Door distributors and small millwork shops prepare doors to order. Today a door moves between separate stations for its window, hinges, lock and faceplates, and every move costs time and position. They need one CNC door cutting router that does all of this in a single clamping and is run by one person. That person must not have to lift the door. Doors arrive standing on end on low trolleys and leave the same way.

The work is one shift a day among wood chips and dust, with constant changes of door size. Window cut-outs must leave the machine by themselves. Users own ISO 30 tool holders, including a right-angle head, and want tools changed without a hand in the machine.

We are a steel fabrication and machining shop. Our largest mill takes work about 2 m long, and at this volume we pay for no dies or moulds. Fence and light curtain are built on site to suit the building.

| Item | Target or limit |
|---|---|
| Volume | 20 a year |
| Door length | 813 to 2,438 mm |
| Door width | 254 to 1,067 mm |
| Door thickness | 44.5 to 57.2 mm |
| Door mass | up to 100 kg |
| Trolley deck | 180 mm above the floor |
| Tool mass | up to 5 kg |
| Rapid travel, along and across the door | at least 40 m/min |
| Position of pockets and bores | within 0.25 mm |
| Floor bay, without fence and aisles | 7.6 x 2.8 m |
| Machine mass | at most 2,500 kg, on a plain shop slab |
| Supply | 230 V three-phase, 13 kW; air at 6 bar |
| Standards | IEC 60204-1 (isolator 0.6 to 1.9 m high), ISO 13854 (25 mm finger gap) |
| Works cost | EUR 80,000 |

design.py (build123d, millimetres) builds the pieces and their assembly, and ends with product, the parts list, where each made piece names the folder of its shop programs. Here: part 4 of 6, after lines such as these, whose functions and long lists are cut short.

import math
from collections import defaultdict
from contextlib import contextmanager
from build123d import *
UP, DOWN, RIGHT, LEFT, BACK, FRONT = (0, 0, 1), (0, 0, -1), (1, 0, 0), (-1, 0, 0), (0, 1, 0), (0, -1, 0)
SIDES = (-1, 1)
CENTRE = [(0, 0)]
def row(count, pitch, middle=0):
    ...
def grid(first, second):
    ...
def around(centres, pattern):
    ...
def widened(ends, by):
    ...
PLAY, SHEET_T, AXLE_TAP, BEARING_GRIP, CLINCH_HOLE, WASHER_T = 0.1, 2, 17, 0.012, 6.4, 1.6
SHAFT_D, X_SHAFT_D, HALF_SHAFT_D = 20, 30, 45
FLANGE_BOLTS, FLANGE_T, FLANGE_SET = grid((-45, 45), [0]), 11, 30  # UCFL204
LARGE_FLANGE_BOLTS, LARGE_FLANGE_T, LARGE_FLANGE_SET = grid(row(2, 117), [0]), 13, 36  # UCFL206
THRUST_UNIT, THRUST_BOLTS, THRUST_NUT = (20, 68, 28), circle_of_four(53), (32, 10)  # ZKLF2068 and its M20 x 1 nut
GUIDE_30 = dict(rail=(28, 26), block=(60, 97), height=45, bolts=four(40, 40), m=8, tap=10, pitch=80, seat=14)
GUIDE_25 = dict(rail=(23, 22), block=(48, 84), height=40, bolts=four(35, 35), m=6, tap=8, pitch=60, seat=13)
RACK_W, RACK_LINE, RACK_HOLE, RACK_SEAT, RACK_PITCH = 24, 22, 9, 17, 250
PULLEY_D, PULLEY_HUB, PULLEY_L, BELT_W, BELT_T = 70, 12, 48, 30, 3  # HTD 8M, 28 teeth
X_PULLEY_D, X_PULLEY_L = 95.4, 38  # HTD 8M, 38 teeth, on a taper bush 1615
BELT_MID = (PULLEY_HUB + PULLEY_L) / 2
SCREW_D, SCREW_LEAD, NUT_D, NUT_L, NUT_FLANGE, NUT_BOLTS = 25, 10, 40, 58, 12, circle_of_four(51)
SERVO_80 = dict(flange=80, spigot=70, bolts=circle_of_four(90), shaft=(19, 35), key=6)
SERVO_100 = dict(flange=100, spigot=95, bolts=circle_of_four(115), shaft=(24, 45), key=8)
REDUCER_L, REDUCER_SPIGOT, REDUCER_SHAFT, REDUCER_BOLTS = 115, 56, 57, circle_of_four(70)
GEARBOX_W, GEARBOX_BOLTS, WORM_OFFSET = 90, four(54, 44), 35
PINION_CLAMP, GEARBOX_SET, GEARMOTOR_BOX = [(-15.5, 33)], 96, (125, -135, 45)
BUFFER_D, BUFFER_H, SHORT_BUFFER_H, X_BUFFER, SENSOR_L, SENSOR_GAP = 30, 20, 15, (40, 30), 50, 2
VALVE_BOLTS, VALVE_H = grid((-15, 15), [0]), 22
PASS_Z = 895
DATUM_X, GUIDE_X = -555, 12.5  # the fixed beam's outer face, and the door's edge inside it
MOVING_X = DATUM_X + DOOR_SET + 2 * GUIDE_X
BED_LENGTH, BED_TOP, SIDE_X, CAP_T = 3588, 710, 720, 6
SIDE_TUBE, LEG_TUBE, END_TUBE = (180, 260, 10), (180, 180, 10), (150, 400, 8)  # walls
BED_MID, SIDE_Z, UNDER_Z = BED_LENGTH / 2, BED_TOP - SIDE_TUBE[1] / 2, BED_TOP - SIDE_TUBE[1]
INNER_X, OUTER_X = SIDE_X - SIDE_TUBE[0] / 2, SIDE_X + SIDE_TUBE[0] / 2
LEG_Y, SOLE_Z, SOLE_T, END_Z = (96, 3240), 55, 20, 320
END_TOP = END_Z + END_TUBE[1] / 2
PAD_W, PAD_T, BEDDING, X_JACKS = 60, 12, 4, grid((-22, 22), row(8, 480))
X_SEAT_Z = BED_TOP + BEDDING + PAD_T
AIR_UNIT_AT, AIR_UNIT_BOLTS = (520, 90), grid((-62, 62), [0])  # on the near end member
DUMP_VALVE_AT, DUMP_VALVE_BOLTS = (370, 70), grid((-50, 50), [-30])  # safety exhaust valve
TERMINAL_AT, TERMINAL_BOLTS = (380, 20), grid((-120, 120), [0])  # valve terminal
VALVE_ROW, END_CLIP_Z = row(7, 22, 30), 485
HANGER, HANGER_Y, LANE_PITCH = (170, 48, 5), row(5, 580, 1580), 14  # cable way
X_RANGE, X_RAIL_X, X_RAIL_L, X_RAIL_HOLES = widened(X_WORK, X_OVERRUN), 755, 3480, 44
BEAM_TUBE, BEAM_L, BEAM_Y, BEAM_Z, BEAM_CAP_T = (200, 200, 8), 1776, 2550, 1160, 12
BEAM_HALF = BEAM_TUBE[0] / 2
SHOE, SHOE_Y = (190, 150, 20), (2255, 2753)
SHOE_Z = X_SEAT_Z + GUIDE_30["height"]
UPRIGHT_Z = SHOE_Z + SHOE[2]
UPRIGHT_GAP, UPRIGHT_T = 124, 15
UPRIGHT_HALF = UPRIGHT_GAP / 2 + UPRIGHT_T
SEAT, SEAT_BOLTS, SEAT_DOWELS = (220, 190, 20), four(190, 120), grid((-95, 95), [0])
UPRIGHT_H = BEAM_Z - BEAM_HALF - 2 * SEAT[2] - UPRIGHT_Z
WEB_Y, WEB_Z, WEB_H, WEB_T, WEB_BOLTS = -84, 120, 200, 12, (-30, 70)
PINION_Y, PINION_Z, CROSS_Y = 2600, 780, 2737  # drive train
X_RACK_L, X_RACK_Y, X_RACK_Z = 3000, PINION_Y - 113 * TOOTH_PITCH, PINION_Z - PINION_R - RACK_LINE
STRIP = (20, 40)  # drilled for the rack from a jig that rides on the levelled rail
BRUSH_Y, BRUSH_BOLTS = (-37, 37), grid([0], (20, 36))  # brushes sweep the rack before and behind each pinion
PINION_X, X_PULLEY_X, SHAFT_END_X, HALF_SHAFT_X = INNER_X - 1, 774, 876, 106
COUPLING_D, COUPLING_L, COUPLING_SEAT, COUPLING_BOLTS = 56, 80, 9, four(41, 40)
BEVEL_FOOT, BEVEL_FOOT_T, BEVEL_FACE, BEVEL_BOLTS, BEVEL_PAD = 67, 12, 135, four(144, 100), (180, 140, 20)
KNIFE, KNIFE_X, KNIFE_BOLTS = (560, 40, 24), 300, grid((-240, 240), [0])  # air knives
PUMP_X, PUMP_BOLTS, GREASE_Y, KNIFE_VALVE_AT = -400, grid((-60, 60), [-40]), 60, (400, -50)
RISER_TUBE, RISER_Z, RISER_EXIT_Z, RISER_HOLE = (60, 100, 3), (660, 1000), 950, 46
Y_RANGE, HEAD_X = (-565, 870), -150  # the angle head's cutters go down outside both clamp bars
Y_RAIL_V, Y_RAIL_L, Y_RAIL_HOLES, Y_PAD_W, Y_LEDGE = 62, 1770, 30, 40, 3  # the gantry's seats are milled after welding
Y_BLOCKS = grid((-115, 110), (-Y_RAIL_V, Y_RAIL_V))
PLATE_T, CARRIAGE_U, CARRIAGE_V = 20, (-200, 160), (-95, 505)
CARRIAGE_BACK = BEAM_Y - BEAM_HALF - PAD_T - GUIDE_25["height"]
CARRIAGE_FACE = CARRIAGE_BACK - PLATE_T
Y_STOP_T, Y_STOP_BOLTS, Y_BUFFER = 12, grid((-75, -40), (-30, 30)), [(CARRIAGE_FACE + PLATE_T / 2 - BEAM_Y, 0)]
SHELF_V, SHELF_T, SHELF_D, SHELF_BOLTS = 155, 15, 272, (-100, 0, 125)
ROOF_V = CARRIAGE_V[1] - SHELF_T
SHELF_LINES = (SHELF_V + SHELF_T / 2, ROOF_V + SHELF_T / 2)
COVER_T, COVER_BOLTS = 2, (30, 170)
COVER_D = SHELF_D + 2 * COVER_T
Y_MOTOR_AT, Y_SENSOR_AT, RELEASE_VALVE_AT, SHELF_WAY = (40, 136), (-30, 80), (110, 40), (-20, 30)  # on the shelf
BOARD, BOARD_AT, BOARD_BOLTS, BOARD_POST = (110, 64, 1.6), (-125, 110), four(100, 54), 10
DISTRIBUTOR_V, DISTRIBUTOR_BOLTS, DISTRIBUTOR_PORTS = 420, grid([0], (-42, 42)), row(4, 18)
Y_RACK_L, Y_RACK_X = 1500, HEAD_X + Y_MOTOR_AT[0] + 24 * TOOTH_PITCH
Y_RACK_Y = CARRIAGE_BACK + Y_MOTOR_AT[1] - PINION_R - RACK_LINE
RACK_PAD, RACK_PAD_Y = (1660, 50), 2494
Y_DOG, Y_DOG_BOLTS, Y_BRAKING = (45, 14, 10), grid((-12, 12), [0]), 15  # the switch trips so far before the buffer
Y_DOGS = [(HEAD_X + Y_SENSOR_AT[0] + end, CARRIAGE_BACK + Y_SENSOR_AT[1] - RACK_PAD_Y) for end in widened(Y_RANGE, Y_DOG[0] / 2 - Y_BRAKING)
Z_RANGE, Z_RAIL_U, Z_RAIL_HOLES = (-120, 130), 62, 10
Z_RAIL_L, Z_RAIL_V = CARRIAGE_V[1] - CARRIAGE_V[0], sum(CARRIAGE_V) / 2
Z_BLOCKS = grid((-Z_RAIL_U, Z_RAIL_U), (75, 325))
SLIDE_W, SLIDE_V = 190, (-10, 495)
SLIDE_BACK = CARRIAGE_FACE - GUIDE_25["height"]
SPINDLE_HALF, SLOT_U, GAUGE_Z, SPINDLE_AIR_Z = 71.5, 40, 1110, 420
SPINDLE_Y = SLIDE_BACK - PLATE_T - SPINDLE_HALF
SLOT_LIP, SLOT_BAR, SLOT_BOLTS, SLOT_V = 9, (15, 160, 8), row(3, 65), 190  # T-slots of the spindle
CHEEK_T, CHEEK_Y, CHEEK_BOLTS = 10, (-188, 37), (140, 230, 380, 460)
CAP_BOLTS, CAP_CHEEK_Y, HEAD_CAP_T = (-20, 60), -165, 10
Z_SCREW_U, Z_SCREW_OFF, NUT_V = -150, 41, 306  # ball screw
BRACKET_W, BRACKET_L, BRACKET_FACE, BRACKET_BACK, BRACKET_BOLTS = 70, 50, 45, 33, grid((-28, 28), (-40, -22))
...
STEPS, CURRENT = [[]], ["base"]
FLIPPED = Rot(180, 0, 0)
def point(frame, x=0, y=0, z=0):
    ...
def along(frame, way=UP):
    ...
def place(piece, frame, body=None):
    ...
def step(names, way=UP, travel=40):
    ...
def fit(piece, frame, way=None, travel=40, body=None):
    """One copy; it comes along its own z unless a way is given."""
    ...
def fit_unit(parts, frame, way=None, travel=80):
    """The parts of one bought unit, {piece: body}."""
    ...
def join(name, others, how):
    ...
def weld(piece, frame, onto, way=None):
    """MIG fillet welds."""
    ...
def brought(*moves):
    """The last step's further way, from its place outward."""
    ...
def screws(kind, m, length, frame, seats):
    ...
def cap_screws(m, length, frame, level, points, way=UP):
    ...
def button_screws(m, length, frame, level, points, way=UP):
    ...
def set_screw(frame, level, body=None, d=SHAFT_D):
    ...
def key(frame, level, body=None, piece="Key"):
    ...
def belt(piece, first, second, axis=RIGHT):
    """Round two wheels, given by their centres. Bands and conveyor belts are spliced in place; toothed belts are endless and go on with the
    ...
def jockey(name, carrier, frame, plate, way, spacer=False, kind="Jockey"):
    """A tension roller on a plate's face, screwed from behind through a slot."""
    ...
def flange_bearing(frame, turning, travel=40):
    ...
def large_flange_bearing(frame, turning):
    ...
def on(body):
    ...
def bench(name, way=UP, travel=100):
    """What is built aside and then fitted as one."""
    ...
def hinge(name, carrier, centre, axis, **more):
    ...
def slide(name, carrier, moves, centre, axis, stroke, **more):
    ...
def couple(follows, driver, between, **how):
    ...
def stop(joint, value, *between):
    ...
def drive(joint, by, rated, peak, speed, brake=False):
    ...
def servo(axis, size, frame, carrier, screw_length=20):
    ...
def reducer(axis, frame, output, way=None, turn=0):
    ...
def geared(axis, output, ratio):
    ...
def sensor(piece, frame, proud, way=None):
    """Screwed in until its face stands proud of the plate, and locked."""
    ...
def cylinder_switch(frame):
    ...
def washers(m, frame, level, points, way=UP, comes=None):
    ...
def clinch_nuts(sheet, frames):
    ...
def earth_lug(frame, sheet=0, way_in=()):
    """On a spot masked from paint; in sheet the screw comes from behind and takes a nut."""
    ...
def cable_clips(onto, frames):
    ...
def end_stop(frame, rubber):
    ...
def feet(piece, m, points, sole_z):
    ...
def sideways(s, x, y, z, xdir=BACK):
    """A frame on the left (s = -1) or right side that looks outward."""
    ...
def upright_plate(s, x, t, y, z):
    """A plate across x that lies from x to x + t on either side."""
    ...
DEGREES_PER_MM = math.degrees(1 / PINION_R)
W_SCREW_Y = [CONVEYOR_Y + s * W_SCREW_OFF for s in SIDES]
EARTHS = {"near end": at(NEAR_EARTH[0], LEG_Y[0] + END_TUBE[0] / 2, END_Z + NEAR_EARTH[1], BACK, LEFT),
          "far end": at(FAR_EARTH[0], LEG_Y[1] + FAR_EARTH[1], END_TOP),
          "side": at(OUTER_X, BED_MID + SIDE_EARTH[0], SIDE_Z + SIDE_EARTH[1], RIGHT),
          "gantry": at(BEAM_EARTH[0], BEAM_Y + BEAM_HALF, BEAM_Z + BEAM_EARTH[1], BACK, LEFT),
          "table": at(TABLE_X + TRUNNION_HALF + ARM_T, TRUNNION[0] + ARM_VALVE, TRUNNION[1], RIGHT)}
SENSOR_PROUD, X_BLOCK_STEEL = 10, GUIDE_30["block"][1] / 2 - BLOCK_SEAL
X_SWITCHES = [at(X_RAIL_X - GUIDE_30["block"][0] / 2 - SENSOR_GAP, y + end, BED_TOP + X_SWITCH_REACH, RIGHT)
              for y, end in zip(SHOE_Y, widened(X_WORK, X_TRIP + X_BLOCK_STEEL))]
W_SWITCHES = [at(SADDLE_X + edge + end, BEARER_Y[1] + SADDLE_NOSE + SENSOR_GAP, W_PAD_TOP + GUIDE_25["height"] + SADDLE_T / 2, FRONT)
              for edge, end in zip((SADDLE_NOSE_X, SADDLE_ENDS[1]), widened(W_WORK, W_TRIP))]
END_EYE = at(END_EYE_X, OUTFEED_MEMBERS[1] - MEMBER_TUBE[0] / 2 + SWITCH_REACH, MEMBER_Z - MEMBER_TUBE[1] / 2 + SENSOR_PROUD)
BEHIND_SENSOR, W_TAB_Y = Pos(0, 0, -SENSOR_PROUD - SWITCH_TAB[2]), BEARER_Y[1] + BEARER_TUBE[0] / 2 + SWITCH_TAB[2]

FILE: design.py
def build_base():
    with bench("base frame"):
        left = fit("Left side beam", at(-SIDE_X, BED_MID, SIDE_Z))
        bearers = [weld("Bearer", at(0, y, BEARER_Z), [left], RIGHT) for y in BEARER_Y]
        right = weld("Right side beam", at(SIDE_X, BED_MID, SIDE_Z), bearers, RIGHT)
        for member, y in zip(("Near end member", "Far end member"), LEG_Y):
            legs = [weld("Leg", at(s * SIDE_X, y, SOLE_Z + SOLE_T), [beam], DOWN) for s, beam in zip(SIDES, (left, right))]
            weld(member, at(0, y, END_Z), [left, right, *legs], DOWN)
            for s, leg in zip(SIDES, legs):
                weld("Sole plate", at(s * SIDE_X, y, SOLE_Z), [leg], DOWN)
        for s, beam in zip(SIDES, (left, right)):
            weld("Near beam cap", at(s * SIDE_X, CAP_T * (s > 0), SIDE_Z, (0, -s, 0), (s, 0, 0)), [beam], FRONT)
            weld("Side beam cap", at(s * SIDE_X, BED_LENGTH - CAP_T, SIDE_Z, BACK), [beam])
            weld("Rack strip", at(s * (INNER_X + RACK_W + STRIP[0] / 2), X_RACK_Y, BED_TOP), [beam])
            weld("Bridge pad", at(s * BRIDGE_PAD_AT[0], BRIDGE_PAD[2], BRIDGE_PAD_AT[1], FRONT), [beam])
        for y in (OFFCUT_Y[0] - OFFCUT_T, OFFCUT_Y[1] + OFFCUT_T + TAB[2]):
            weld("Hanger tab", at(-SIDE_X, y, TAB_Z, FRONT), [left], DOWN)
        for y in HANGER_Y:
            weld("Cable hanger", at(SIDE_X, y, UNDER_Z, FRONT), [right], DOWN)
        for bearer, y, inward in zip(bearers, W_SCREW_Y, (BACK, FRONT)):
            for piece, x in zip(("Screw lug", "Thrust lug"), widened(W_LUG_X, W_LUG_T / 2)):
                weld(piece, at(x, y, W_SCREW_Z, (inward[1], 0, 0), inward) * Pos(0, 0, -W_LUG_T / 2), [bearer], inward)
        weld("W motor lug", at(W_MOTOR_X - W_LUG_T, W_SCREW_Y[0], W_SCREW_Z, RIGHT), bearers[:1], BACK)
        for switch in X_SWITCHES:
            weld("X switch tab", switch * BEHIND_SENSOR, [right], UP)
        for x, _, z in map(point, W_SWITCHES):
            weld("Switch tab", at(x, W_TAB_Y, z, FRONT), bearers[1:], BACK)
        weld("Touch post", at(*TOUCH_PAD_AT, END_TOP), ["Near end member-1"])
    feet("Machine foot", 20, grid((-SIDE_X, SIDE_X), LEG_Y), SOLE_Z)
    for spot in ("near end", "far end", "side"):
        earth_lug(EARTHS[spot])


def guide_rail(piece, guide, count, frame, runner, body, stations, screw_length=20):
    """The runner blocks go on from the rail's end."""
    fit(piece, frame)
    cap_screws(guide["m"], screw_length, frame, guide["seat"], grid(rail_holes(guide, count), [0]))
    for x in sorted(stations):
        fit(runner, frame * Pos(x, 0, 0), along(frame, RIGHT), count * guide["pitch"] / 2 + 50 - x, body)


@contextmanager
def levelled(axis, frame, jacks, onto):
    """Jack screws push and the rail's screws pull until the rail is true to 0.03; then the gap under its pad is injected."""
    with bench(f"{axis} rail pad on {onto}"):
        seat = fit(f"{axis} rail pad", frame)
        step([place("Jack screw", frame * spot) for spot in spots(UP, PAD_T, jacks)], UP, 20)
    bedding = join(place(f"{axis} bedding", frame * Pos(0, 0, -BEDDING)), [seat, onto], "glue")
    yield
    STEPS[-1].append({"put": [bedding], "in_place": "poured"})


def build_x_guides():
    for s, beam in zip(SIDES, ("Left side beam-1", "Right side beam-1")):
        seat = at(s * X_RAIL_X, BED_MID, X_SEAT_Z)
        with levelled("X", seat * Pos(0, 0, -PAD_T), X_JACKS, beam):
            guide_rail("X rail", GUIDE_30, X_RAIL_HOLES, seat * at(xdir=BACK), "Large runner", "gantry", [y - BED_MID for y in SHOE_Y], 40)
        rack = at(s * (INNER_X + RACK_W), X_RACK_Y, X_RACK_Z, (-s, 0, 0), (0, -s, 0))
        fit("X rack", rack)
        cap_screws(6, 30, rack, RACK_SEAT, grid(rack_holes(X_RACK_L), [RACK_HOLE]))
        brought((-s * 20, 0, 0), (0, 0, 100))
        for k, frame in enumerate(X_STOPS):
            rubber = end_stop(seat * frame, "Gantry buffer")
            if s < 0:
                stop("X", X_RANGE[k], f"Shoe-{k + 1}", rubber)
    for switch in X_SWITCHES:
        sensor("Limit switch", switch, SENSOR_PROUD, LEFT)


def gravity_rollers(piece, stations, cheeks, ends):
    """Each turns on two ball bearing heads, and dowels through the cheeks are its axles."""
    for k, (x, z) in enumerate(sloped(OFFCUT_TOE, OFFCUT_SLOPE, stations), 1):
        name, races = f"{piece.lower()} {k}", []
        with bench(name):
            shell = fit(piece, at(x, ends[0] + BUSH_GAP + BUSH_FLANGE, z, BACK), body=name)
            for s, y in zip(SIDES, ends):
                head, race = fit_unit({"Offcut head": name, "Offcut head race": None}, at(x, y - s * BUSH_GAP, z, (0, -s, 0)), (0, s, 0))
                join(head, [shell], "press")
                races.append(race)
        for s, y, cheek, race in zip(SIDES, ends, cheeks, races):
            join(fit("Dowel 10x35", at(x, y + s * OFFCUT_T, z, (0, -s, 0)), (0, s, 0)), [cheek, race], "press")
        hinge(name, "base", (x, sum(ends) / 2, z), BACK)


def build_offcut_rack():
    ends = [at(-SIDE_X, y, TAB_Z, FRONT) for y in (OFFCUT_Y[0], OFFCUT_Y[1] + OFFCUT_T)]
    with bench("offcut rack", DOWN, 65):
        near = fit("Offcut rack end", ends[0])
        (x, z), = sloped(OFFCUT_TOE, OFFCUT_SLOPE, [(20, 4)])
        tie = weld("Offcut rack tie", Pos(x, sum(OFFCUT_Y) / 2, z) * Rot(0, -OFFCUT_SLOPE, 0), [near], BACK)
        gravity_rollers("Offcut roller", OFFCUT_ROLLERS, (near, weld("Offcut rack end", ends[1], [tie], BACK)), OFFCUT_Y)
    screws("Hex bolt", 10, 20, ends[0], spots(DOWN, 0, TAB_BOLTS))
    screws("Hex bolt", 10, 20, ends[1], spots(UP, OFFCUT_T, TAB_BOLTS))
    with bench("bed rollers", DOWN, 120):
        cheeks = step([place("Bed roller cheek", at(y=y, way=FRONT)) for y in (BED_ROLLER_Y[0], BED_ROLLER_Y[1] + OFFCUT_T)])
        gravity_rollers("Bed roller", BED_ROLLERS, cheeks, BED_ROLLER_Y)
    for s, y in zip(SIDES, BED_ROLLER_Y):
        washers(8, Pos(), y + s * OFFCUT_T, BED_CHEEK_BOLTS, (0, s, 0), DOWN)  # shims, as many as the welded frame needs
        button_screws(8, 25, Pos(), y, BED_CHEEK_BOLTS, (0, -s, 0))
        brought((0, -s * 150, 0), (0, 0, 200))


def width_screw(name, y, inward):
    """Goes in with its nut and thrust bearing; the floating bearing follows, and is locked wherever it lands."""
    keys_way = (0, 0, inward[1])
    screw, nut = at(W_SCREW_X, y, W_SCREW_Z, RIGHT, keys_way), at(SADDLE_X, y, W_SCREW_Z, RIGHT, UP)
    floating, fixed = at(W_LUG_X[0] - W_LUG_T, y, W_SCREW_Z, LEFT, keys_way), at(W_LUG_X[1], y, W_SCREW_Z, LEFT)
    with bench(name, LEFT, THRUST_NUT[1] + 4):
        pair = step([place("W ball screw", screw, name), place("W ball nut", nut, "width beam")])
        with on("width beam"):
            fit("Nut bracket", nut, LEFT, 900)
            cap_screws(6, 25, nut, NUT_FLANGE, NUT_BOLTS)
        fit_unit({"Thrust unit outer": None, "Thrust unit inner": name}, fixed, RIGHT)
        fit("Thrust nut", fixed * FLIPPED, body=name)
    brought([58 * c for c in inward], (0, 0, 150))
    cap_screws(6, 40, fixed, THRUST_UNIT[2], THRUST_BOLTS)
    flange_bearing(floating, name, 140)
    brought((-150, 0, 0), (0, 0, 200))
    set_screw(floating, FLANGE_SET, name)
    hinge(name, "base", point(nut), RIGHT)
    return pair, screw, nut


def width_belt(piece, *wheels):
    """Two pulleys, each a frame and a body, are slid on with the belt round them."""
    with bench(piece, LEFT, 100 if piece == "W motor belt" else 55):
        pulleys = step([place("Pulley", frame, body) for frame, body in wheels])
        loop = belt(piece, *[point(frame, z=BELT_MID) for frame, _ in wheels])
    for frame, body in wheels:
        set_screw(frame, PULLEY_HUB / 2, body)
        if body == "W output":
            brought((0, 60, 0), (0, 0, -100))
    return pulleys, loop


def build_w_axis():
    saddle_z, names, shafts = W_PAD_TOP + GUIDE_25["height"], ("near width screw", "far width screw"), []
    slide("W", "base", "width beam", (SADDLE_X, CONVEYOR_Y, saddle_z), RIGHT, W_RANGE, after={"Z": Z_RANGE[1]})  # Z need only be up as the beam passes under it
    for k, (name, rail_y, y) in enumerate(zip(names, BEARER_Y, W_SCREW_Y)):
        with levelled("W", at(0, rail_y, W_PAD_TOP - PAD_T), W_JACKS, f"Bearer-{k + 1}"):
            guide_rail("W rail", GUIDE_25, W_RAIL_HOLES, at(W_RAIL_X, rail_y, W_PAD_TOP, xdir=LEFT), "Small runner", "width beam", [W_RAIL_X - SADDLE_X - x for x in W_BLOCKS], 40)
        pair, screw, nut = width_screw(name, y, (BACK, FRONT)[k])
        shafts.append(screw)
        for level in W_KEYS[k:]:
            key(screw, level, name)
        with on("width beam"):
            frame = at(SADDLE_X, rail_y, saddle_z)
            plate = fit(("Saddle", "Far saddle")[k], frame)
            cap_screws(6, 20, frame, SADDLE_T - 7, around(grid(W_BLOCKS, [0]), GUIDE_25["bolts"]))
            cap_screws(6, 25, nut, BRACKET_FACE + SADDLE_T - 7, BRACKET_BOLTS, RIGHT)
        datum = at(DATUM_X + CONVEYOR_X, rail_y, W_PAD_TOP)
        fit("Datum block", datum)
        cap_screws(8, 70, datum, 46, DATUM_BOLTS)
        rubbers = fit("Short buffer", datum * DATUM_BUFFER, travel=10), end_stop(Pos(0, rail_y, W_PAD_TOP) * W_STOP, "Short buffer")
        if k == 0:
            couple(name, "W", pair, ratio=-360 / SCREW_LEAD, unit=True)  # the far screw pushes its nut alike
            for end, rubber in zip(W_RANGE, rubbers):
                stop("W", end, plate, rubber)
    for switch in W_SWITCHES:
        x, _, z = point(switch)
        fit("Limit switch", switch, BACK)
        fit("Sensor nut", at(x, W_TAB_Y, z, BACK), travel=SENSOR_L)
    y, z = W_SCREW_Y[0], W_SCREW_Z - W_MOTOR_DROP
    gearbox = at(W_MOTOR_X, y, z, RIGHT, FRONT)
    reducer("W", gearbox, "W output", turn=-90)
    cap_screws(6, 25, gearbox, -W_LUG_T, REDUCER_BOLTS, DOWN)
    motor = servo("W", SERVO_80, gearbox * Pos(0, 0, REDUCER_L), "base")
    brought((200, 0, 0), (0, 0, -200))
    hinge("W output", "base", point(gearbox), RIGHT)
    geared("W", "W output", 5)
    (first, second), (_, third) = ([(screw * at(z=x - W_SCREW_X, way=DOWN), name) for x in W_PULLEY_X] for screw, name in zip(shafts, names))
    pulleys, loop = width_belt("W motor belt", (at(W_PULLEY_X[0], y, z, LEFT, UP), "W output"), first)
    couple("W output", names[0], pulleys, belt=loop)
    pulleys, loop = width_belt("W link belt", second, third)
    couple(names[1], names[0], pulleys[::-1], belt=loop)
    for name, (along_bed, up), way in zip(("motor belt jockey", "link belt jockey"), W_JOCKEYS, (BACK, DOWN)):
        jockey(name, "base", at(W_MOTOR_X - W_LUG_T, y + along_bed, W_SCREW_Z + up, LEFT), W_LUG_T, way, spacer=way == DOWN)
        brought((60, 0, 0), (0, 0, 200))
    for piece, y in zip(("Near screw guard", "Far screw guard"), W_SCREW_Y):
        roof = at(0, y, W_SCREW_Z + W_LUG_TOP + GUARD_T)
        fit(piece, roof * FLIPPED, UP, 120)
        button_screws(5, 10, roof, 0, GUARD_BOLTS)
    drive("W", motor, 3200, 9600, 100)  # 1.27 N m x 5 on a 10 mm lead at 80 %


def gearmotor(frame, turning):
    parts = fit_unit({"Gearmotor": None, "Gearmotor hub": turning}, frame, travel=110)
    cap_screws(6, 100, frame, GEARBOX_W, GEARBOX_BOLTS)
    set_screw(frame, GEARBOX_SET, turning)
    drive(turning, parts, 27, 54, 560)  # 0.37 kW, 2800 rpm, 30:1 at 72 %


def air_cylinder(frame, moving):
    parts = fit_unit({"Guided cylinder": None, "Guided cylinder rod": moving}, frame, along(frame, RIGHT))
    cap_screws(6, 70, frame, CYLINDER_W, CYLINDER_BOLTS, RIGHT)
    return parts


CONVEYORS = {"datum": ("base", at(DATUM_X, CONVEYOR_Y, PASS_Z)), "moving": ("width beam", at(MOVING_X, CONVEYOR_Y, PASS_Z, xdir=LEFT))}


def build_conveyor(tag):
    """Both beams are alike; the moving one is turned end for end."""
    carrier, home = CONVEYORS[tag]
    drum, idler, clamp, door_stop = (f"{tag} {part}" for part in ("drum", "idler", "clamp", "door stop"))
    inward, outward, width, t = along(home, RIGHT), along(home, LEFT), CONVEYOR_TUBE[0], DRUM_CHEEK_T

    def axle(x, y, way=RIGHT):
        return home * at(x, y, DRUM_Z, way, (0, math.copysign(1, y), 0))

    with bench(f"{tag} conveyor", travel=300), on(carrier):
        beam = fit("Conveyor beam", home * Pos(CONVEYOR_X, 0, CONVEYOR_Z))
        weld("Belt bed", home * Pos(CONVEYOR_X, 0, CONVEYOR_Z + CONVEYOR_TUBE[1] / 2), [beam])
        soles = [home * Pos(CONVEYOR_X, s * BEARER_OFF, CONVEYOR_Z - CONVEYOR_TUBE[1] / 2 - CONVEYOR_FOOT_T) for s in SIDES]
        for sole in soles:
            weld("Conveyor foot", sole, [beam], DOWN)
        for s in SIDES:
            seat = home * Pos(0, s * FLARE_Y, FLARE_Z)
            weld("Guide seat", seat, [beam], outward)
            fit("Entry guide", seat if s > 0 else seat * at(z=FLARE_T, way=DOWN), UP)
            button_screws(8, 35, seat, FLARE_T, FLARE_BOLTS)
        with bench(f"{tag} drive end", along(home, BACK)):
            spindle, bearing = axle(DRUM_SHAFT_X[0], DRUM_Y), axle(-t, DRUM_Y, LEFT)
            with on(drum):
                fit("Drum shaft", spindle)
                for level in DRUM_KEYS:
                    key(spindle, level)
                driver = fit("Drive drum", axle(CONVEYOR_X, DRUM_Y), outward, 110)
                set_screw(axle(CONVEYOR_X, DRUM_Y), 0)
            with bench(f"{tag} outer cheek", outward):
                fit("Drive cheek", axle(-t, DRUM_Y))
                flange_bearing(bearing, drum)
            set_screw(bearing, FLANGE_SET, drum)
        fit("Drive cheek", axle(width, DRUM_Y), travel=120)
        with bench(f"{tag} idler end", along(home, FRONT)):
            pin = fit("Idler axle", axle(CONVEYOR_X, -DRUM_Y))
            for s in SIDES:
                seat = axle(CONVEYOR_X + s * (DRUM_W / 2 - BEARING_DRUM[2]), -DRUM_Y, (s, 0, 0))
                inner, outer = fit_unit({"Drum bearing inner": None, "Drum bearing outer": idler}, seat)
                if s < 0:
                    follower = fit("Idler drum", axle(CONVEYOR_X, -DRUM_Y), travel=70, body=idler)
                join(inner, [pin], "press")
                join(outer, [follower], "press")
            for x, level, way in ((-t, 0, DOWN), (width, t, UP)):
                fit("Idler cheek", axle(x, -DRUM_Y), along(axle(x, -DRUM_Y), way))
                button_screws(8, 25, axle(x, -DRUM_Y), level, CENTRE, way)
        for x, level, way in ((-t, 0, DOWN), (width, t, UP)):
            cap_screws(6, 16, axle(x, DRUM_Y), level, DRUM_CHEEK_BOLTS, way)
            washers(6, axle(x, -DRUM_Y), level, DRUM_CHEEK_BOLTS, way)
            cap_screws(6, 20, axle(x, -DRUM_Y), level + way[2] * WASHER_T, DRUM_CHEEK_BOLTS, way)
        gearmotor(axle(width + t, DRUM_Y), drum)
        centres = [point(home, CONVEYOR_X, y, DRUM_Z) for y in (DRUM_Y, -DRUM_Y)]
        hinge(drum, carrier, centres[0], LEFT)
        hinge(idler, carrier, centres[1], LEFT)
        couple(idler, drum, [follower, driver], belt=belt("Conveyor belt", *centres))  # threaded through the beam and spliced
        for y in CLAMP_Y:
            cylinder = air_cylinder(home * at(0, y, CYLINDER_Z, xdir=LEFT), clamp)
            fit("Clamp post", home * Pos(-CYLINDER_TAPS_X[0], y, CYLINDER_Z), body=clamp)
            fit("Edge guide", home * Pos(-CYLINDER_TAPS_X[0], y, CYLINDER_Z + POST[2]), body=clamp)
        with on(clamp):
            frame = home * Pos(CLAMP_X, 0, CLAMP_Z + CLAMP_PLATE[1] + CLAMP_TUBE[1] / 2)
            with bench(f"{tag} clamp bar"):
                bar = fit("Clamp bar", frame)
                plate = weld("Clamp plate", home * Pos(CLAMP_X, 0, CLAMP_Z), [bar], DOWN)
                join(fit("Clamp pad", home * Pos(CONVEYOR_X - 1, 0, CLAMP_Z - CLAMP_PAD[1]), DOWN), [plate], "glue")
            cap_screws(8, 100, frame, CLAMP_TUBE[2] - CLAMP_TUBE[1] / 2, CLAMP_BOLTS)
        if tag == "moving":
            cable_clips(beam, [home * at(0, (a + b) / 2, HOSE_CLIP_Z, LEFT, UP) for a, b in zip(CLAMP_Y, CLAMP_Y[1:])])
        lifter = air_cylinder(home * Pos(width, DOOR_STOP_Y, CYLINDER_Z), door_stop)
        with on(door_stop):
            finger = home * Pos(width + CYLINDER_TAPS_X[1], DOOR_STOP_Y, CYLINDER_Z)
            fit("Door stop", finger)
            cap_screws(8, 16, finger, 5, grid([0], CYLINDER_TAPS_Y))
        for barrels in (PLACES["Guided cylinder"][-1 - len(CLAMP_Y):-1], PLACES["Guided cylinder"][-1:]):
            cylinder_switch(min((barrel * spot for barrel in barrels for spot in CYLINDER_SWITCHES), key=lambda spot: spot.position.Y))
    with on(carrier):
        for sole in soles:
            for pair in (SADDLE_BOLTS[:2], SADDLE_BOLTS[2:]):
                screws("Hex bolt", 8, 25, sole, spots(UP, CONVEYOR_FOOT_T, pair))
        brought([13 * c for c in inward], (0, 0, 400))
    # 50 mm bores at 6 bar, less the guides' friction; four cylinders pull a clamp bar and the drive names one
    for name, centre, parts, newtons in ((clamp, frame, cylinder, 3200), (door_stop, finger, lifter, 1050)):
        slide(name, carrier, name, point(centre), UP, (0, CLAMP_STROKE))
        drive(name, parts, newtons, newtons, 100)
        for end in (0, CLAMP_STROKE):
            stop(name, end, *parts)


def roller(name, carrier, y, screw_length, wall):
    """Tube, sleeve and bearing heads on a fixed axle, screwed fast to the right rail and free to slide in the left."""
    left, right = at(RAIL_INNER_X - ROLLER_SPAN, y, ROLLER_Z, RIGHT), at(RAIL_INNER_X, y, ROLLER_Z, LEFT)
    with bench(name):
        shell = fit("Roller tube", left * Pos(0, 0, PLAIN_HEAD), body=name)
        join(fit("Roller sleeve", left * Pos(0, 0, PLAIN_HEAD), travel=ROLLER_L + 10, body=name), [shell], "glue")
        heads = [fit_unit({piece: name, f"{piece} race": None}, frame, along(frame, DOWN)) for piece, frame in (("Plain head", left), ("Grooved head", right))]
        fit("Roller axle", left, LEFT, ROLLER_SPAN + 10)
        for head, _ in heads:
            join(head, [shell], "press")
    for frame, play in ((right, 0), (left, END_PLAY)):
        fit(f"Spacer {SPACER_D}x{wall + 2 * play}", frame * Pos(0, 0, -wall - play), along(frame, DOWN), 25)
        button_screws(8, screw_length, frame, -wall - play, CENTRE, DOWN)
    hinge(name, carrier, (TABLE_X, y, ROLLER_Z), LEFT)
    return heads[1][0]


def roller_run(tag, carrier, stations, bay, z, pulley):
    """Bands lead from the drive pulley in one bay to both neighbours, and on from roller to roller."""
    wheels = [(f"{tag} roller {k}", y) for k, y in enumerate(stations, 1)]
    wheels = [(name, roller(name, carrier, y, 35, DECK_TUBE[0]), y, ROLLER_Z) for name, y in wheels]
    source = (f"{tag} drive", pulley, (stations[bay - 1] + stations[bay]) / 2, z)
    for first, chain in enumerate(([source] + wheels[:bay][::-1], [source] + wheels[bay:])):
        for k, (a, b) in enumerate(zip(chain, chain[1:])):
            x = RAIL_INNER_X - BAND_GROOVES[(first + k) % 2]
            couple(b[0], a[0], [b[1], a[1]], belt=belt(tag.capitalize() + (" band" if k else " drive band"), (x, *a[2:]), (x, *b[2:])))


def roller_drive(tag, carrier, spindle, keys, gearbox):
    name, wheel = f"{tag} drive", at(BAND_PULLEY_X, *point(spindle)[1:], LEFT, along(gearbox, RIGHT))
    pulley = fit("Band pulley", wheel, UP, 150, name)
    with bench(name, along(gearbox), 200):
        parts = fit_unit({"Gearmotor": None, "Gearmotor hub": name}, gearbox)
        with bench(f"{tag} shaft", along(gearbox, DOWN), 110), on(name):
            fit(f"{tag.capitalize()} shaft", spindle)
            for level in keys:
                key(spindle, level)
        set_screw(gearbox, GEARBOX_SET, name)
    cap_screws(6, 100, gearbox, GEARBOX_W, GEARBOX_BOLTS)
    set_screw(wheel, BAND_PULLEY_L / 2, name)
    hinge(name, carrier, point(wheel), LEFT)
    drive(name, parts, 27, 54, 560)
    return pulley


OUTFEED_GEARBOX = at(OUTFEED_MOTOR_X, OUTFEED_Y - OUTFEED_PITCH, OUTFEED_Z, RIGHT, UP)


def build_outfeed():
    y = OUTFEED_Y - OUTFEED_PITCH
    with bench("outfeed", travel=300):
        left = fit("Outfeed rail", at(TABLE_X - (ROLLER_SPAN + OUTFEED_TUBE[0]) / 2, OUTFEED_Y, OUTFEED_Z))
        members = [weld("Cross member", at(TABLE_X, station, MEMBER_Z), [left], RIGHT) for station in OUTFEED_MEMBERS]
        right = weld("Outfeed rail", at(RAIL_INNER_X + OUTFEED_TUBE[0] / 2, OUTFEED_Y, OUTFEED_Z), members, RIGHT)
        for rail, frame in zip((left, right), PLACES["Outfeed rail"]):
            for s in SIDES:
                weld("Outfeed rail cap", frame * at(0, s * OUTFEED_L / 2, 0, (0, s, 0)), [rail])
        for x in OUTFEED_POST_X:
            post = weld("Outfeed post", at(x, LEG_Y[1], END_TOP + OUTFEED_FOOT[2]), members[:1], DOWN)
            weld("Outfeed foot", at(x, LEG_Y[1], END_TOP), [post], DOWN)
        stubs = [weld("Outfeed stub", at(RAIL_INNER_X + OUTFEED_TUBE[0], y + s * STUB_Y, OUTFEED_Z, RIGHT), [right]) for s in SIDES]
        weld("Gearmotor plate", at(OUTFEED_MOTOR_X - MOTOR_PLATE[2], y, OUTFEED_Z, RIGHT), stubs)
        weld("Switch tab", END_EYE * BEHIND_SENSOR, members[1:], DOWN)
        sensor("Photocell", END_EYE, SENSOR_PROUD)
        pulley = roller_drive("outfeed", "base", at(OUTFEED_SHAFT_X[0], y, OUTFEED_Z, RIGHT, UP), OUTFEED_KEYS, OUTFEED_GEARBOX)
    cap_screws(8, 20, Pos(0, LEG_Y[1], END_TOP), OUTFEED_FOOT[2], around(grid(OUTFEED_POST_X, [0]), OUTFEED_BOLTS))
    roller_run("outfeed", "base", OUTFEED_ROLLERS, 1, OUTFEED_Z, pulley)


CABINET_HOME = at(0, LEG_Y[1] + END_TUBE[0] / 2, CABINET_Z, BACK, LEFT)
BACKPLATE_HOME = CABINET_HOME * Pos(0, 0, CABINET_T + CABINET_POST + BACKPLATE_T)
CABINET_COVER = CABINET_HOME * Pos(0, 0, CABINET[2] + CABINET_FRAME_T)
THROUGH_THE_DOOR = (0, 0, -150), (0, 300, 0)
MAINS_PLUG = at(660, 3050, PLUG_R, RIGHT)
EARTHS.update(backplate=BACKPLATE_HOME * Pos(*BACKPLATE_EARTH), cabinet=CABINET_HOME * Pos(*BODY_EARTH, CABINET_T), panel=CABINET_COVER * at(*PANEL_EARTH, way=DOWN, xdir=LEFT))


def panel_device(piece, frame, sheet):
    fit(piece, frame, travel=50)
    fit("Panel nut", frame * at(z=-sheet, way=DOWN), travel=45)


def build_cabinet():
    home, (w, _, d), t = CABINET_HOME, CABINET, CABINET_T
    vents = [home * sideways(s, w / 2 + t, *FAN_AT) for s in SIDES]
    hinges = [CABINET_COVER * Pos(-w / 2, level) for level in PANEL_HINGES]
    with bench("cabinet", BACK, 300):
        shell = fit("Cabinet body", home)
        sides = [weld("Cabinet fan side", home * upright_plate(s, w / 2, t, 0, 0), [shell], (-s, 0, 0)) for s in SIDES]
        clinch_nuts(shell, [home * spot for spot in spots(UP, t, around([(0, ENTRY_STRIP_Y)], ENTRY_BOLTS))])
        front = weld("Cabinet frame", home * Pos(0, 0, d), [shell, *sides])
        for frame in hinges:
            weld("Hinge pin half", frame, [front])
        for side, frame in zip(sides, vents):
            clinch_nuts(side, [frame * spot for spot in spots(DOWN, -t, FAN_BOLTS)])
        earth_lug(EARTHS["cabinet"], t, THROUGH_THE_DOOR)
        strip = home * at(0, ENTRY_STRIP_Y, 0, DOWN)
        fit("Entry strip", strip)
        button_screws(5, 12, strip, 8, ENTRY_BOLTS)
    step([place("Standoff M8x15", home * spot) for spot in spots(UP, t, CABINET_BOLTS)], BACK, 12)
    with bench("backplate", BACK, 300):
        fit("Backplate", BACKPLATE_HOME * Pos(0, 0, -BACKPLATE_T))
        for name, (_, places) in UNITS.items():
            step([place(name, BACKPLATE_HOME * Pos(*spot)) for spot in places], BACK)
        earth_lug(EARTHS["backplate"])
        button_screws(5, 8, BACKPLATE_HOME, UNIT_EAR_T, [spot for name, (_, places) in UNITS.items() for spot in around(places, unit_bolts(name))])
    button_screws(8, 16, BACKPLATE_HOME, 0, CABINET_BOLTS)
    for frame, piece in zip(vents, ("Filter fan", "Outlet filter")):
        fit(piece, frame, travel=FAN_L + 5)
        button_screws(5, 12, frame, 6, FAN_BOLTS)
    panel_device("Isolator", CABINET_COVER * Pos(*ISOLATOR_AT), CABINET_FRAME_T)
    brought(*THROUGH_THE_DOOR)
    with bench("cabinet panel", UP, 30):  # hung on open, then swung shut and screwed; it opens only for service and has no joint
        door = fit("Cabinet panel", CABINET_COVER)
        for frame in hinges:
            weld("Hinge socket half", frame, [door])
        fit("Door handle", CABINET_COVER * Pos(0, 0, t))
        button_screws(5, 10, CABINET_COVER, 0, HANDLE_BOLTS, DOWN)
        earth_lug(EARTHS["panel"], t)
    STEPS[-1][-1]["turn"] = {"at": point(hinges[0], *HINGE_PIN), "axis": UP, "angle": -90}
    button_screws(6, 10, CABINET_COVER, t, PANEL_BOLTS)


BEVEL = at(0, CROSS_Y, BEAM_Z, RIGHT)
X_SERVO = BEVEL * at(BEVEL_FACE, 0, 0, RIGHT)


def clamped_pinion(frame, axle):
    """The slit hub's screw takes the play out of the key."""
    pinion = join(fit("Pinion", frame, along(frame, DOWN), 45), [axle], "clamp")
    cap_screws(6, 20, frame, 7, PINION_CLAMP, BACK)
    return pinion

def build_gantry():
    beam_home, seat_z, belts = Pos(0, BEAM_Y, BEAM_Z), UPRIGHT_Z + UPRIGHT_H, []
    slide("X", "base", "gantry", (0, BEAM_Y, SHOE_Z), BACK, X_RANGE, after={"Z": Z_RANGE[1], "hood": HOOD_OPEN})  # the hood need only be open, and Z up, at the tool rack
    for s, side in zip(SIDES, ("left", "right")):
        name, x, inward = f"{side} pinion", s * X_RAIL_X, (-s, 0, 0)
        spindle, wheel = (sideways(s, start, PINION_Y, PINION_Z) for start in (PINION_X, X_PULLEY_X))
        bearings = [sideways(s, X_RAIL_X + face, PINION_Y, PINION_Z) for face in (-UPRIGHT_GAP / 2, UPRIGHT_HALF)]
        with bench(f"{side} upright", UP, 40):
            first = fit("Upright plate", at(x - UPRIGHT_HALF, BEAM_Y, UPRIGHT_Z, RIGHT))
            shoes = [weld("Shoe", at(x, y, SHOE_Z), [first], DOWN) for y in SHOE_Y]
            second = weld("Upright plate", at(x + UPRIGHT_GAP / 2, BEAM_Y, UPRIGHT_Z, RIGHT), shoes, UP)
            weld("Upright cap", at(x, BEAM_Y, seat_z), [first, second])
            jockey(f"{side} jockey", "gantry", at(x + s * UPRIGHT_GAP / 2, BEAM_Y + X_JOCKEY[0], UPRIGHT_Z + X_JOCKEY[1], inward), UPRIGHT_T, FRONT, kind="Large jockey")
            web = at(x, BEAM_Y + WEB_Y, UPRIGHT_Z + WEB_Z)
            fit("Upright web", web, FRONT, 300)
            button_screws(6, 25, web, -s * UPRIGHT_HALF, grid([0], WEB_BOLTS), inward)
            large_flange_bearing(bearings[0], name)
            low, high = fit("Bushed pulley", wheel, DOWN, 110, name), fit("Bushed pulley", sideways(s, X_PULLEY_X, CROSS_Y, BEAM_Z), UP, 130, "cross shaft")
            middle = s * (X_PULLEY_X + X_PULLEY_L / 2)
            belts.append((low, high, belt("X belt", (middle, PINION_Y, PINION_Z), (middle, CROSS_Y, BEAM_Z))))
            with bench(f"{side} pinion shaft", (s, 0, 0), 210), on(name):
                axle = fit("Pinion shaft", spindle)
                key(spindle, PINION_KEYS[1], piece="Large key")
            large_flange_bearing(bearings[1], name)
            with on(name):
                key(spindle, PINION_KEYS[0], piece="Pinion key")
                pinion = clamped_pinion(spindle, axle)
                brought((0, 0, s * 60), (-s * 100, 0, 0))
                join(low, [axle], "clamp")
                for frame in bearings:
                    set_screw(frame, LARGE_FLANGE_SET, d=X_SHAFT_D)
            for y in BRUSH_Y:
                brush = at(x - s * UPRIGHT_HALF, PINION_Y + y, PINION_Z, inward, (0, -s, 0))
                fit("Rack brush", brush)
                button_screws(5, 12, brush, 3, BRUSH_BOLTS)
        for y in SHOE_Y:
            washers(8, Pos(x, y, 0), UPRIGHT_Z, GUIDE_30["bolts"])
        brought((0, 150, 0))
        for y in SHOE_Y:
            cap_screws(8, 30, Pos(x, y, 0), UPRIGHT_Z + WASHER_T, GUIDE_30["bolts"])
        brought((0, 150, 0))
        hinge(name, "gantry", point(spindle), RIGHT)
        if s > 0:
            couple(name, "X", [pinion, "X rack-2"], ratio=-DEGREES_PER_MM)  # the left pinion pulls on its rack alike
    with bench("gantry beam"):
        beam = fit("Gantry beam", beam_home)
        for s in SIDES:
            weld("Beam cap", upright_plate(s, BEAM_L / 2, BEAM_CAP_T, BEAM_Y, BEAM_Z), [beam], (s, 0, 0))
            weld("Beam seat", at(s * X_RAIL_X, BEAM_Y, seat_z + SEAT[2]), [beam], DOWN)
            weld("Y rail pad", beam_home * at(0, -BEAM_HALF, s * Y_RAIL_V, FRONT), [beam])
        rack_pad = at(0, RACK_PAD_Y, BEAM_Z + BEAM_HALF)
        weld("Y rack pad", rack_pad, [beam])
        weld("Reducer pad", beam_home * at(0, BEAM_HALF, 0, BACK), [beam])
        for s in SIDES:
            guide_rail("Y rail", GUIDE_25, Y_RAIL_HOLES, beam_home * at(0, -BEAM_HALF - PAD_T, s * Y_RAIL_V, FRONT), "Small runner", "carriage", {HEAD_X + u for u, _ in Y_BLOCKS})
            knife = beam_home * at(s * KNIFE_X, 0, -BEAM_HALF, DOWN)
            fit("Air knife", knife)
            cap_screws(6, 25, knife, KNIFE[2] - 7, KNIFE_BOLTS)
        rack = at(Y_RACK_X, Y_RACK_Y, BEAM_Z + BEAM_HALF + PAD_T)
        fit("Y rack", rack)
        cap_screws(6, 25, rack, RACK_SEAT, grid(rack_holes(Y_RACK_L), [RACK_HOLE]))
        step([place("Y dog", rack_pad * spot) for spot in spots(UP, PAD_T, Y_DOGS)])
        cap_screws(5, 12, rack_pad, PAD_T + Y_DOG[2] - 6, around(Y_DOGS, Y_DOG_BOLTS))
        for s, end in zip(SIDES, Y_RANGE):
            face = BEAM_L / 2 + BEAM_CAP_T
            fit("Y stop", upright_plate(s, face, Y_STOP_T, BEAM_Y, BEAM_Z), (s, 0, 0))
            button_screws(8, 25, beam_home, s * (face + Y_STOP_T), Y_STOP_BOLTS, (s, 0, 0))
            stop("Y", end, "Carriage plate-1", fit("Buffer", beam_home * spots((-s, 0, 0), s * face, Y_BUFFER)[0], travel=10))
        pump = beam_home * at(PUMP_X, BEAM_HALF, 0, BACK, LEFT)
        fit("Grease pump", pump)
        cap_screws(6, 10, pump, 4, PUMP_BOLTS)
        valve(beam_home * at(KNIFE_VALVE_AT[0], BEAM_HALF, KNIFE_VALVE_AT[1], BACK))
        earth_lug(EARTHS["gantry"])
        cable_clips(beam, [beam_home * at(x, GREASE_Y, -BEAM_HALF, DOWN, BACK) for x in row(3, 380, 140)])
    for k, s in enumerate(SIDES, 1):
        for dx, dy in SEAT_DOWELS:
            join(fit("Dowel 10x35", at(s * X_RAIL_X + dx, BEAM_Y + dy, seat_z), DOWN), [f"Upright cap-{k}"], "press")
        cap_screws(12, 35, Pos(s * X_RAIL_X, BEAM_Y, 0), seat_z, SEAT_BOLTS, DOWN)
    halves = []
    for s, (_, high, _) in zip(SIDES, belts):
        spindle, bearing = sideways(s, HALF_SHAFT_X, CROSS_Y, BEAM_Z), sideways(s, X_RAIL_X + UPRIGHT_HALF, CROSS_Y, BEAM_Z, (0, 0, -s))
        with bench(f"half shaft {len(halves) + 1}", (-s, 0, 0), 202), on("cross shaft"):
            halves.append(fit("Half shaft", spindle))
            for level in HALF_SHAFT_KEYS:
                key(spindle, level, piece="Large key")
        brought((0, 100, 0))
        join(high, halves[-1:], "clamp")
        large_flange_bearing(bearing, "cross shaft")
        set_screw(bearing, LARGE_FLANGE_SET, "cross shaft", X_SHAFT_D)
    reducer("X", BEVEL, "cross shaft", BACK)
    cap_screws(8, 25, beam_home, BEAM_HALF + BEVEL_PAD[2] + BEVEL_FOOT_T, BEVEL_BOLTS, BACK)
    motor = servo("X", SERVO_100, X_SERVO, "gantry")
    hinge("cross shaft", "gantry", point(BEVEL), RIGHT)
    geared("X", "cross shaft", 10)
    for s, half, (low, high, loop) in zip(SIDES, halves, belts):
        sleeve = sideways(s, HALF_SHAFT_X, CROSS_Y, BEAM_Z)
        with on("cross shaft"):
            fit("Coupling cap", sleeve, FRONT, X_SHAFT_D / 2)
            brought((0, 0, 150))
            fit("Shaft coupling", sleeve, BACK)
            cap_screws(6, 25, sleeve, COUPLING_SEAT, COUPLING_BOLTS, RIGHT)
        if s < 0:
            couple("left pinion", "cross shaft", [low, high], belt=loop)
        else:
            couple("cross shaft", "right pinion", [high, low], belt=loop)
    drive("X", motor, 1800, 5400, 750)  # 4.8 N m x 10 on a 24 mm radius at 90 %
    riser = at(X_CHAIN_X, BEAM_Y + WEB_Y, RISER_Z[0])
    duct = fit("Cable riser", riser, RIGHT)
    join(fit("Riser grommet", riser * at(0, RISER_TUBE[1] / 2, RISER_EXIT_Z - RISER_Z[0], BACK)), [duct], "snap")
    bolts = grid([BEAM_Y + WEB_Y], [UPRIGHT_Z + WEB_Z + z for z in WEB_BOLTS])
    button_screws(6, 25, Pos(), X_RAIL_X + UPRIGHT_HALF + RISER_TUBE[2], bolts, RIGHT)
    button_screws(6, 25, Pos(), -X_RAIL_X - UPRIGHT_HALF, bolts, LEFT)


def valve(frame, piece="Solenoid valve"):
    fit(piece, frame)
    cap_screws(4, 30, frame, VALVE_H, VALVE_BOLTS)


CARRIAGE = at(HEAD_X, CARRIAGE_BACK, BEAM_Z, FRONT)
SHELF = at(HEAD_X, CARRIAGE_BACK, BEAM_Z + SHELF_V + SHELF_T)
DISTRIBUTOR = CARRIAGE * at(CARRIAGE_U[0], DISTRIBUTOR_V, PLATE_T / 2, LEFT, UP)
Y_SERVO = SHELF * Pos(*Y_MOTOR_AT, REDUCER_L)
Z_SCREW = at(HEAD_X + Z_SCREW_U, CARRIAGE_FACE - Z_SCREW_OFF, BEAM_Z)
Z_SERVO = Z_SCREW * Pos(0, 0, STAND_V + STAND_H)
SLIDE = at(HEAD_X, SLIDE_BACK, BEAM_Z, FRONT)
SPINDLE = at(HEAD_X, SPINDLE_Y, GAUGE_Z)
Y_SWITCH = SHELF * at(*Y_SENSOR_AT, BEAM_HALF + PAD_T + Y_DOG[2] + SENSOR_GAP - SHELF_V - SHELF_T, DOWN)
Z_SWITCH = CARRIAGE * Pos(*Z_SENSOR_AT[0], PLATE_T + GUIDE_25["height"] - SENSOR_GAP)


def housing_screws(level):
    cap_screws(8, 35, CARRIAGE, 0, around([(Z_SCREW_U, level)], grid(HOUSING_BOLTS, [0])), DOWN)


def build_carriage():
    slide("Y", "gantry", "carriage", point(CARRIAGE), RIGHT, Y_RANGE, after={"Z": Z_RANGE[1]})  # Z need only be up over a clamp bar
    with bench("carriage", UP, 300):
        fit("Carriage plate", CARRIAGE)
        fit("Carriage shelf", SHELF * Pos(0, 0, -SHELF_T), BACK)
        cap_screws(6, 25, CARRIAGE, PLATE_T - 7, grid(SHELF_BOLTS, SHELF_LINES[:1]))
        gearbox = SHELF * Pos(*Y_MOTOR_AT)
        reducer("Y", gearbox, "Y pinion")
        cap_screws(6, 25, gearbox, -SHELF_T, REDUCER_BOLTS, DOWN)
        with on("Y pinion"):
            pinion = clamped_pinion(gearbox * Pos(0, 0, -REDUCER_SHAFT), "Y reducer output-1")
        drive("Y", servo("Y", SERVO_80, Y_SERVO, "carriage"), 900, 2700, 750)  # 2.4 N m x 10 on a 24 mm radius at 90 %
        hinge("Y pinion", "carriage", point(gearbox), UP)
        couple("Y pinion", "Y", [pinion, "Y rack-1"], ratio=-DEGREES_PER_MM)
        geared("Y", "Y pinion", 10)
        board = SHELF * Pos(*BOARD_AT, BOARD_POST)
        step([place("Standoff M3x10", board * spot) for spot in spots(UP, -BOARD_POST, BOARD_BOLTS)], UP, 8)
        fit("Junction board", board)
        cap_screws(3, 6, board, BOARD[2], BOARD_BOLTS)
        valve(SHELF * Pos(*RELEASE_VALVE_AT))
        fit("Grease distributor", DISTRIBUTOR)
        cap_screws(4, 30, DISTRIBUTOR, VALVE_H, DISTRIBUTOR_BOLTS)
        sensor("Limit switch", Y_SWITCH, BEAM_Z + SHELF_V - point(Y_SWITCH)[2])
        sensor("Limit switch", Z_SWITCH, GUIDE_25["height"] - SENSOR_GAP)
        fit("Carriage roof", at(HEAD_X, CARRIAGE_BACK, BEAM_Z + ROOF_V))
        cap_screws(6, 25, CARRIAGE, PLATE_T - 7, grid(SHELF_BOLTS, SHELF_LINES[1:]))
        for s in SIDES:
            guide_rail("Z rail", GUIDE_25, Z_RAIL_HOLES, CARRIAGE * at(s * Z_RAIL_U, Z_RAIL_V, PLATE_T, xdir=BACK), None, None, [], 25)
        housing = fit("Lower housing", Z_SCREW * Pos(0, 0, LOW_HOUSING_V), FRONT)
        housing_screws(HOUSING_LINES[0])
        top = LOW_HOUSING_V + LOW_HOUSING_H
        fit_unit({"Floating bearing outer": None, "Floating bearing inner": "Z motor"}, Z_SCREW * Pos(0, 0, top - BEARING_Z[2] - 0.5))
        stop("Z", Z_RANGE[0], "Z ball nut-1", join(fit("Stop ring", Z_SCREW * Pos(0, 0, top)), [housing], "glue"))
    cap_screws(6, 20, CARRIAGE, PLATE_T - 7, around(Y_BLOCKS, GUIDE_25["bolts"]))


def build_slide():
    nut, cap = Z_SCREW * Pos(0, 0, NUT_V), at(HEAD_X, SLIDE_BACK, BEAM_Z + SLIDE_V[1])
    slide("Z", "carriage", "slide", point(SLIDE), UP, Z_RANGE)
    with bench("slide", UP, 520), on("slide"):
        fit("Slide plate", SLIDE)
        for s in SIDES:
            fit("Head cheek", Pos(HEAD_X, 0, 0) * upright_plate(s, SLIDE_W / 2, CHEEK_T, SLIDE_BACK, BEAM_Z), (s, 0, 0))
            button_screws(6, 20, SLIDE, s * (SLIDE_W / 2 + CHEEK_T), grid(CHEEK_BOLTS, [PLATE_T / 2]), (s, 0, 0))
            if s < 0:
                fit("Nut bracket", nut, LEFT)
                cap_screws(6, 20, nut, BRACKET_FACE + CHEEK_T, BRACKET_BOLTS, RIGHT)
        step([place("Small runner", CARRIAGE * at(u, v, PLATE_T, xdir=BACK)) for u, v in Z_BLOCKS], BACK)
        cap_screws(6, 20, SLIDE, PLATE_T - 7, around(Z_BLOCKS, GUIDE_25["bolts"]))
        with bench("spindle", FRONT, 200):
            motor = fit_unit({"Spindle": None, "Spindle rotor": "spindle", "Spindle fan": None, "Spindle terminal box": None}, SPINDLE)
            step([place("Slot bar", SLIDE * Pos(s * SLOT_U, SLOT_V, PLATE_T + SLOT_LIP)) for s in SIDES], DOWN, 220)
        cap_screws(8, 30, SLIDE, 7, around([(0, SLOT_V)], grid((-SLOT_U, SLOT_U), SLOT_BOLTS)), DOWN)
        fit("Head cap", cap)
        button_screws(6, 20, cap, HEAD_CAP_T, grid(CAP_BOLTS, [-PLATE_T / 2]))
        button_screws(5, 20, cap, HEAD_CAP_T, CAP_CHEEK_BOLTS)
    hinge("spindle", "slide", point(SPINDLE), DOWN)
    drive("spindle", motor[:2], 6.4, 7.2, 144000)
    screw = step([place("Z ball screw", Z_SCREW, "Z motor"), place("Z ball nut", nut, "slide")], UP, 220)
    join("Floating bearing inner-1", screw[:1], "press")
    with on("slide"):
        cap_screws(6, 25, nut, NUT_FLANGE, NUT_BOLTS)
    with bench("upper housing"):
        housing = fit("Upper housing", Z_SCREW * Pos(0, 0, TOP_HOUSING_V))
        stop("Z", Z_RANGE[1], screw[1], join(fit("Stop ring", Z_SCREW * at(z=TOP_HOUSING_V, way=DOWN)), [housing], "glue"))
    housing_screws(HOUSING_LINES[1])
    for k in (2, 1):
        fit_unit({"Thrust bearing outer": None, "Thrust bearing inner": "Z motor"}, Z_SCREW * Pos(0, 0, STAND_V - k * BEARING_Z[2]))
    coupling = Z_SCREW * at(z=Z_COUPLING_V, xdir=LEFT)
    fit("Bearing nut", Z_SCREW * Pos(0, 0, STAND_V), body="Z motor")
    set_screw(Z_SCREW, STAND_V + 6.5, "Z motor", BEARING_Z[0])
    fit("Z coupling", coupling, body="Z motor")
    set_screw(coupling, 8, "Z motor", 2 * Z_FLAT)
    fit("Motor stand", Z_SCREW * Pos(0, 0, STAND_V), travel=70)
    drive("Z", servo("Z", SERVO_80, Z_SERVO, "carriage", 90), 1350, 4050, 333, brake=True)  # 2.4 N m on a 10 mm lead at 90 %
    set_screw(coupling, Z_COUPLING_L - 8, "Z motor", SERVO_80["shaft"][0])
    couple("Z motor", "Z", screw, ratio=-360 / SCREW_LEAD, unit=True)
    with bench("carriage cover", BACK, 300):
        cover = fit("Carriage cover", CARRIAGE * Pos(0, 0, -COVER_D))
        clinch_nuts(cover, behind_chain("Y", chain_flange_bolts(Y_CHAIN, True), COVER_T))
    for s, u in zip(SIDES, CARRIAGE_U):
        button_screws(6, 10, CARRIAGE, u + s * COVER_T, grid(SHELF_LINES, [-y for y in COVER_BOLTS]), (s, 0, 0))


def tool(frame, way):
    return fit_unit({"Tool holder": None, "Router bit": None}, frame, way)[0]


CHAINS = {"X": (X_CHAIN, at(X_CHAIN_X, X_BEND_Y, X_CHAIN_Z, xdir=BACK), "base", "gantry"),
          "Y": (Y_CHAIN, at(Y_BEND_X, Y_CHAIN_Y, Y_CHAIN_Z, xdir=LEFT), "gantry", "carriage"),
          "Z": (Z_CHAIN, at(HEAD_X + Z_CHAIN_U, Z_CHAIN_Y + 2 * Z_CHAIN["r"], BEAM_Z + CARRIAGE_V[1] + Z_CHAIN["fixed"], FRONT, UP), "carriage", "slide"),
          "W": (W_CHAIN, at(W_BEND_X, W_CHAIN_Y, W_CHAIN_Z, xdir=LEFT), "base", "width beam")}
AIR_UNIT = at(AIR_UNIT_AT[0], LEG_Y[0] - END_TUBE[0] / 2, END_Z + AIR_UNIT_AT[1], FRONT)
DUMP_VALVE = at(DUMP_VALVE_AT[0], LEG_Y[0] - END_TUBE[0] / 2, END_Z + DUMP_VALVE_AT[1], FRONT)
TERMINAL = at(TERMINAL_AT[0], LEG_Y[0] + END_TUBE[0] / 2, END_Z + TERMINAL_AT[1], BACK, LEFT)


def behind_chain(axis, bolts, wall):
    """Where the nuts of a chain's bracket sit."""
    return [CHAINS[axis][1] * bolt * at(z=-CHAIN_EAR_T - wall, way=DOWN) for bolt in bolts]


def cable_chain(axis):
    chain, frame, fixed, moving = CHAINS[axis]
    fit_unit({f"{axis} chain run": fixed, f"{axis} chain loop": moving}, frame, along(frame, RIGHT), 15)
    with on(fixed):
        screws("Button screw", 5, 12, frame, chain_flange_bolts(chain, False) if axis == "Z" else chain_foot_bolts(chain))


def build_services():
    tray = at(OUTER_X, X_TRAY_Y, X_TRAY_Z)
    with bench("X chain", RIGHT, 150):
        clinch_nuts(fit("X chain tray", tray), behind_chain("X", chain_foot_bolts(X_CHAIN), TRAY_T))
        cable_chain("X")
    button_screws(6, 10, tray, TRAY_T, grid(X_TRAY_BOLTS, [X_TRAY_BOLT_Z]), RIGHT)
    with on("gantry"):
        tray = at(Y_TRAY_AT[0], BEAM_Y + Y_TRAY_AT[1], BEAM_Z + BEAM_HALF)
        fit("Y chain tray", tray, BACK, 120)
        button_screws(6, 10, tray, TRAY_T, Y_TRAY_BOLTS)
    with on("width beam"):
        arm = at(SADDLE_X, BEARER_Y[0] - SADDLE_NOSE, W_PAD_TOP + GUIDE_25["height"], FRONT)
        with bench("tow arm", RIGHT, 130):
            clinch_nuts(fit("Tow arm", arm), behind_chain("W", chain_flange_bolts(W_CHAIN, True), TRAY_T))
        button_screws(6, 12, arm, TRAY_T, TOW_BOLTS)
    for axis in "YZW":
        cable_chain(axis)
    for axis, (chain, frame, _, moving) in CHAINS.items():
        with on(moving):
            screws("Button screw", 5, 12 if axis in "XZ" else 10, frame, chain_flange_bolts(chain, True))
    step([place("Hex nut", frame, "gantry") for frame in behind_chain("X", chain_flange_bolts(X_CHAIN, True), RISER_TUBE[2])], FRONT, 20)
    brought((0, 0, -120), (100, 0, 0))
    cable_clips("Near end member-1", [at(x, LEG_Y[0] + END_TUBE[0] / 2, END_CLIP_Z, BACK, UP) for x in row(3, 350, -150)])
    fit("Air unit", AIR_UNIT)
    cap_screws(6, 10, AIR_UNIT, 4, AIR_UNIT_BOLTS)
    fit("Dump valve", DUMP_VALVE)
    cap_screws(6, 10, DUMP_VALVE, 4, DUMP_VALVE_BOLTS)
    fit("Valve terminal", TERMINAL)
    cap_screws(6, 20, TERMINAL, 8, TERMINAL_BOLTS)


def build_tool_rack():
    shelf, half = at(0, TOOL_SHELF_Y, BRIDGE_Z[1]), BRIDGE_TUBE[0] / 2
    with bench("tool rack", FRONT, 200):
        left = fit("Bridge post", at(-BRIDGE_X, BRIDGE_Y, BRIDGE_Z[0]))
        bar, tie = (weld("Bridge bar", at(0, BRIDGE_Y, z), [left], RIGHT) for z in (BRIDGE_Z[1] - half, TIE_Z))
        right = weld("Bridge post", at(BRIDGE_X, BRIDGE_Y, BRIDGE_Z[0]), [bar, tie], RIGHT)
        weld("Bridge foot", at(-BRIDGE_PAD_AT[0], -BRIDGE_FOOT_T, BRIDGE_PAD_AT[1], BACK, LEFT), [left])
        weld("Bridge foot", at(BRIDGE_PAD_AT[0], 0, BRIDGE_PAD_AT[1], FRONT), [right], BACK)
        weld("Entry arm", at(RAIL_INNER_X - ROLLER_SPAN - ENTRY_ARM_T, ENTRY_Y, ROLLER_Z, RIGHT), [left], FRONT)
        weld("Entry arm", at(RAIL_INNER_X, ENTRY_Y, ROLLER_Z, RIGHT), [tie], FRONT)
        for x in BALL_X:
            weld("Ball post", at(x, BRIDGE_Y, TIE_Z + half), [tie])
            fit("Ball support", at(x, BRIDGE_Y, TIE_Z + half + BALL_POST_L), travel=12)
        weld("Tool shelf", shelf, [bar])
    cap_screws(10, 25, Pos(), -BRIDGE_FOOT_T, around(grid(row(2, 2 * BRIDGE_PAD_AT[0]), BRIDGE_PAD_AT[1:]), BRIDGE_BOLTS) + grid(row(2, 2 * BRIDGE_EAR[0]), BRIDGE_EAR[1:]), FRONT)
    roller("entry roller", "base", ENTRY_Y, 25, ENTRY_ARM_T)
    forks = step([place("Tool fork", at(x, POCKET_Y, FORK_Z)) for x in POCKET_X])
    washers(6, Pos(), FORK_Z + FORK_T, around(grid(POCKET_X, [POCKET_Y]), FORK_BOLTS))
    button_screws(6, 20, Pos(), FORK_Z + FORK_T + WASHER_T, around(grid(POCKET_X, [POCKET_Y]), FORK_BOLTS))
    fit("Touch pad", at(*TOUCH_PAD_AT, END_TOP + TOUCH_POST_L), travel=10)
    sensor("Photocell", shelf * spots(DOWN, -35, PHOTOCELL_AT)[0], 35)
    hang = (GROOVE_W - FORK_RIDGE) / 2 + PLAY * GROOVE_FLANK
    pockets = [at(x, POCKET_Y, FORK_Z + FORK_T / 2 + GROOVE_AT - hang) for x in POCKET_X]
    for pocket, fork in zip(pockets[3:6], forks[3:6]):
        join(tool(pocket, BACK), [fork], "snap")
    join(fit("Angle head", pockets[7], BACK, 80), forks[7:], "snap")  # its long cutter lies under the empty place beside it
    with bench("tool hood"):
        with on("hood"):
            sheet = fit("Tool hood", at(0, BRIDGE_Y, HOOD_Z + HOOD_TOP, DOWN))
            for s in SIDES:
                weld("Hood cheek", upright_plate(s, HOOD_HALF, HOOD_CHEEK_T, BRIDGE_Y, HOOD_Z), [sheet], (s, 0, 0))
        for s in SIDES:
            actuator = fit_unit({"Hood actuator": None, "Hood actuator shaft": "hood"}, at(s * ACTUATOR_X, BRIDGE_Y, HOOD_Z, xdir=(s, 0, 0)), (-s, 0, 0), 15)
    cap_screws(6, 16, Pos(0, BRIDGE_Y, 0), BRIDGE_Z[1] - BRIDGE_TUBE[2], ACTUATOR_SCREWS, DOWN)
    brought((0, 0, -70), (0, -150, 0))
    cylinder_switch(PLACES["Hood actuator"][1] * HOOD_SWITCH)
    hinge("hood", "base", (0, BRIDGE_Y, HOOD_Z), RIGHT, range=[0, HOOD_OPEN])
    drive("hood", actuator, 12, 12, 90)  # two actuators of 6 N m at 6 bar, of which the drive names one
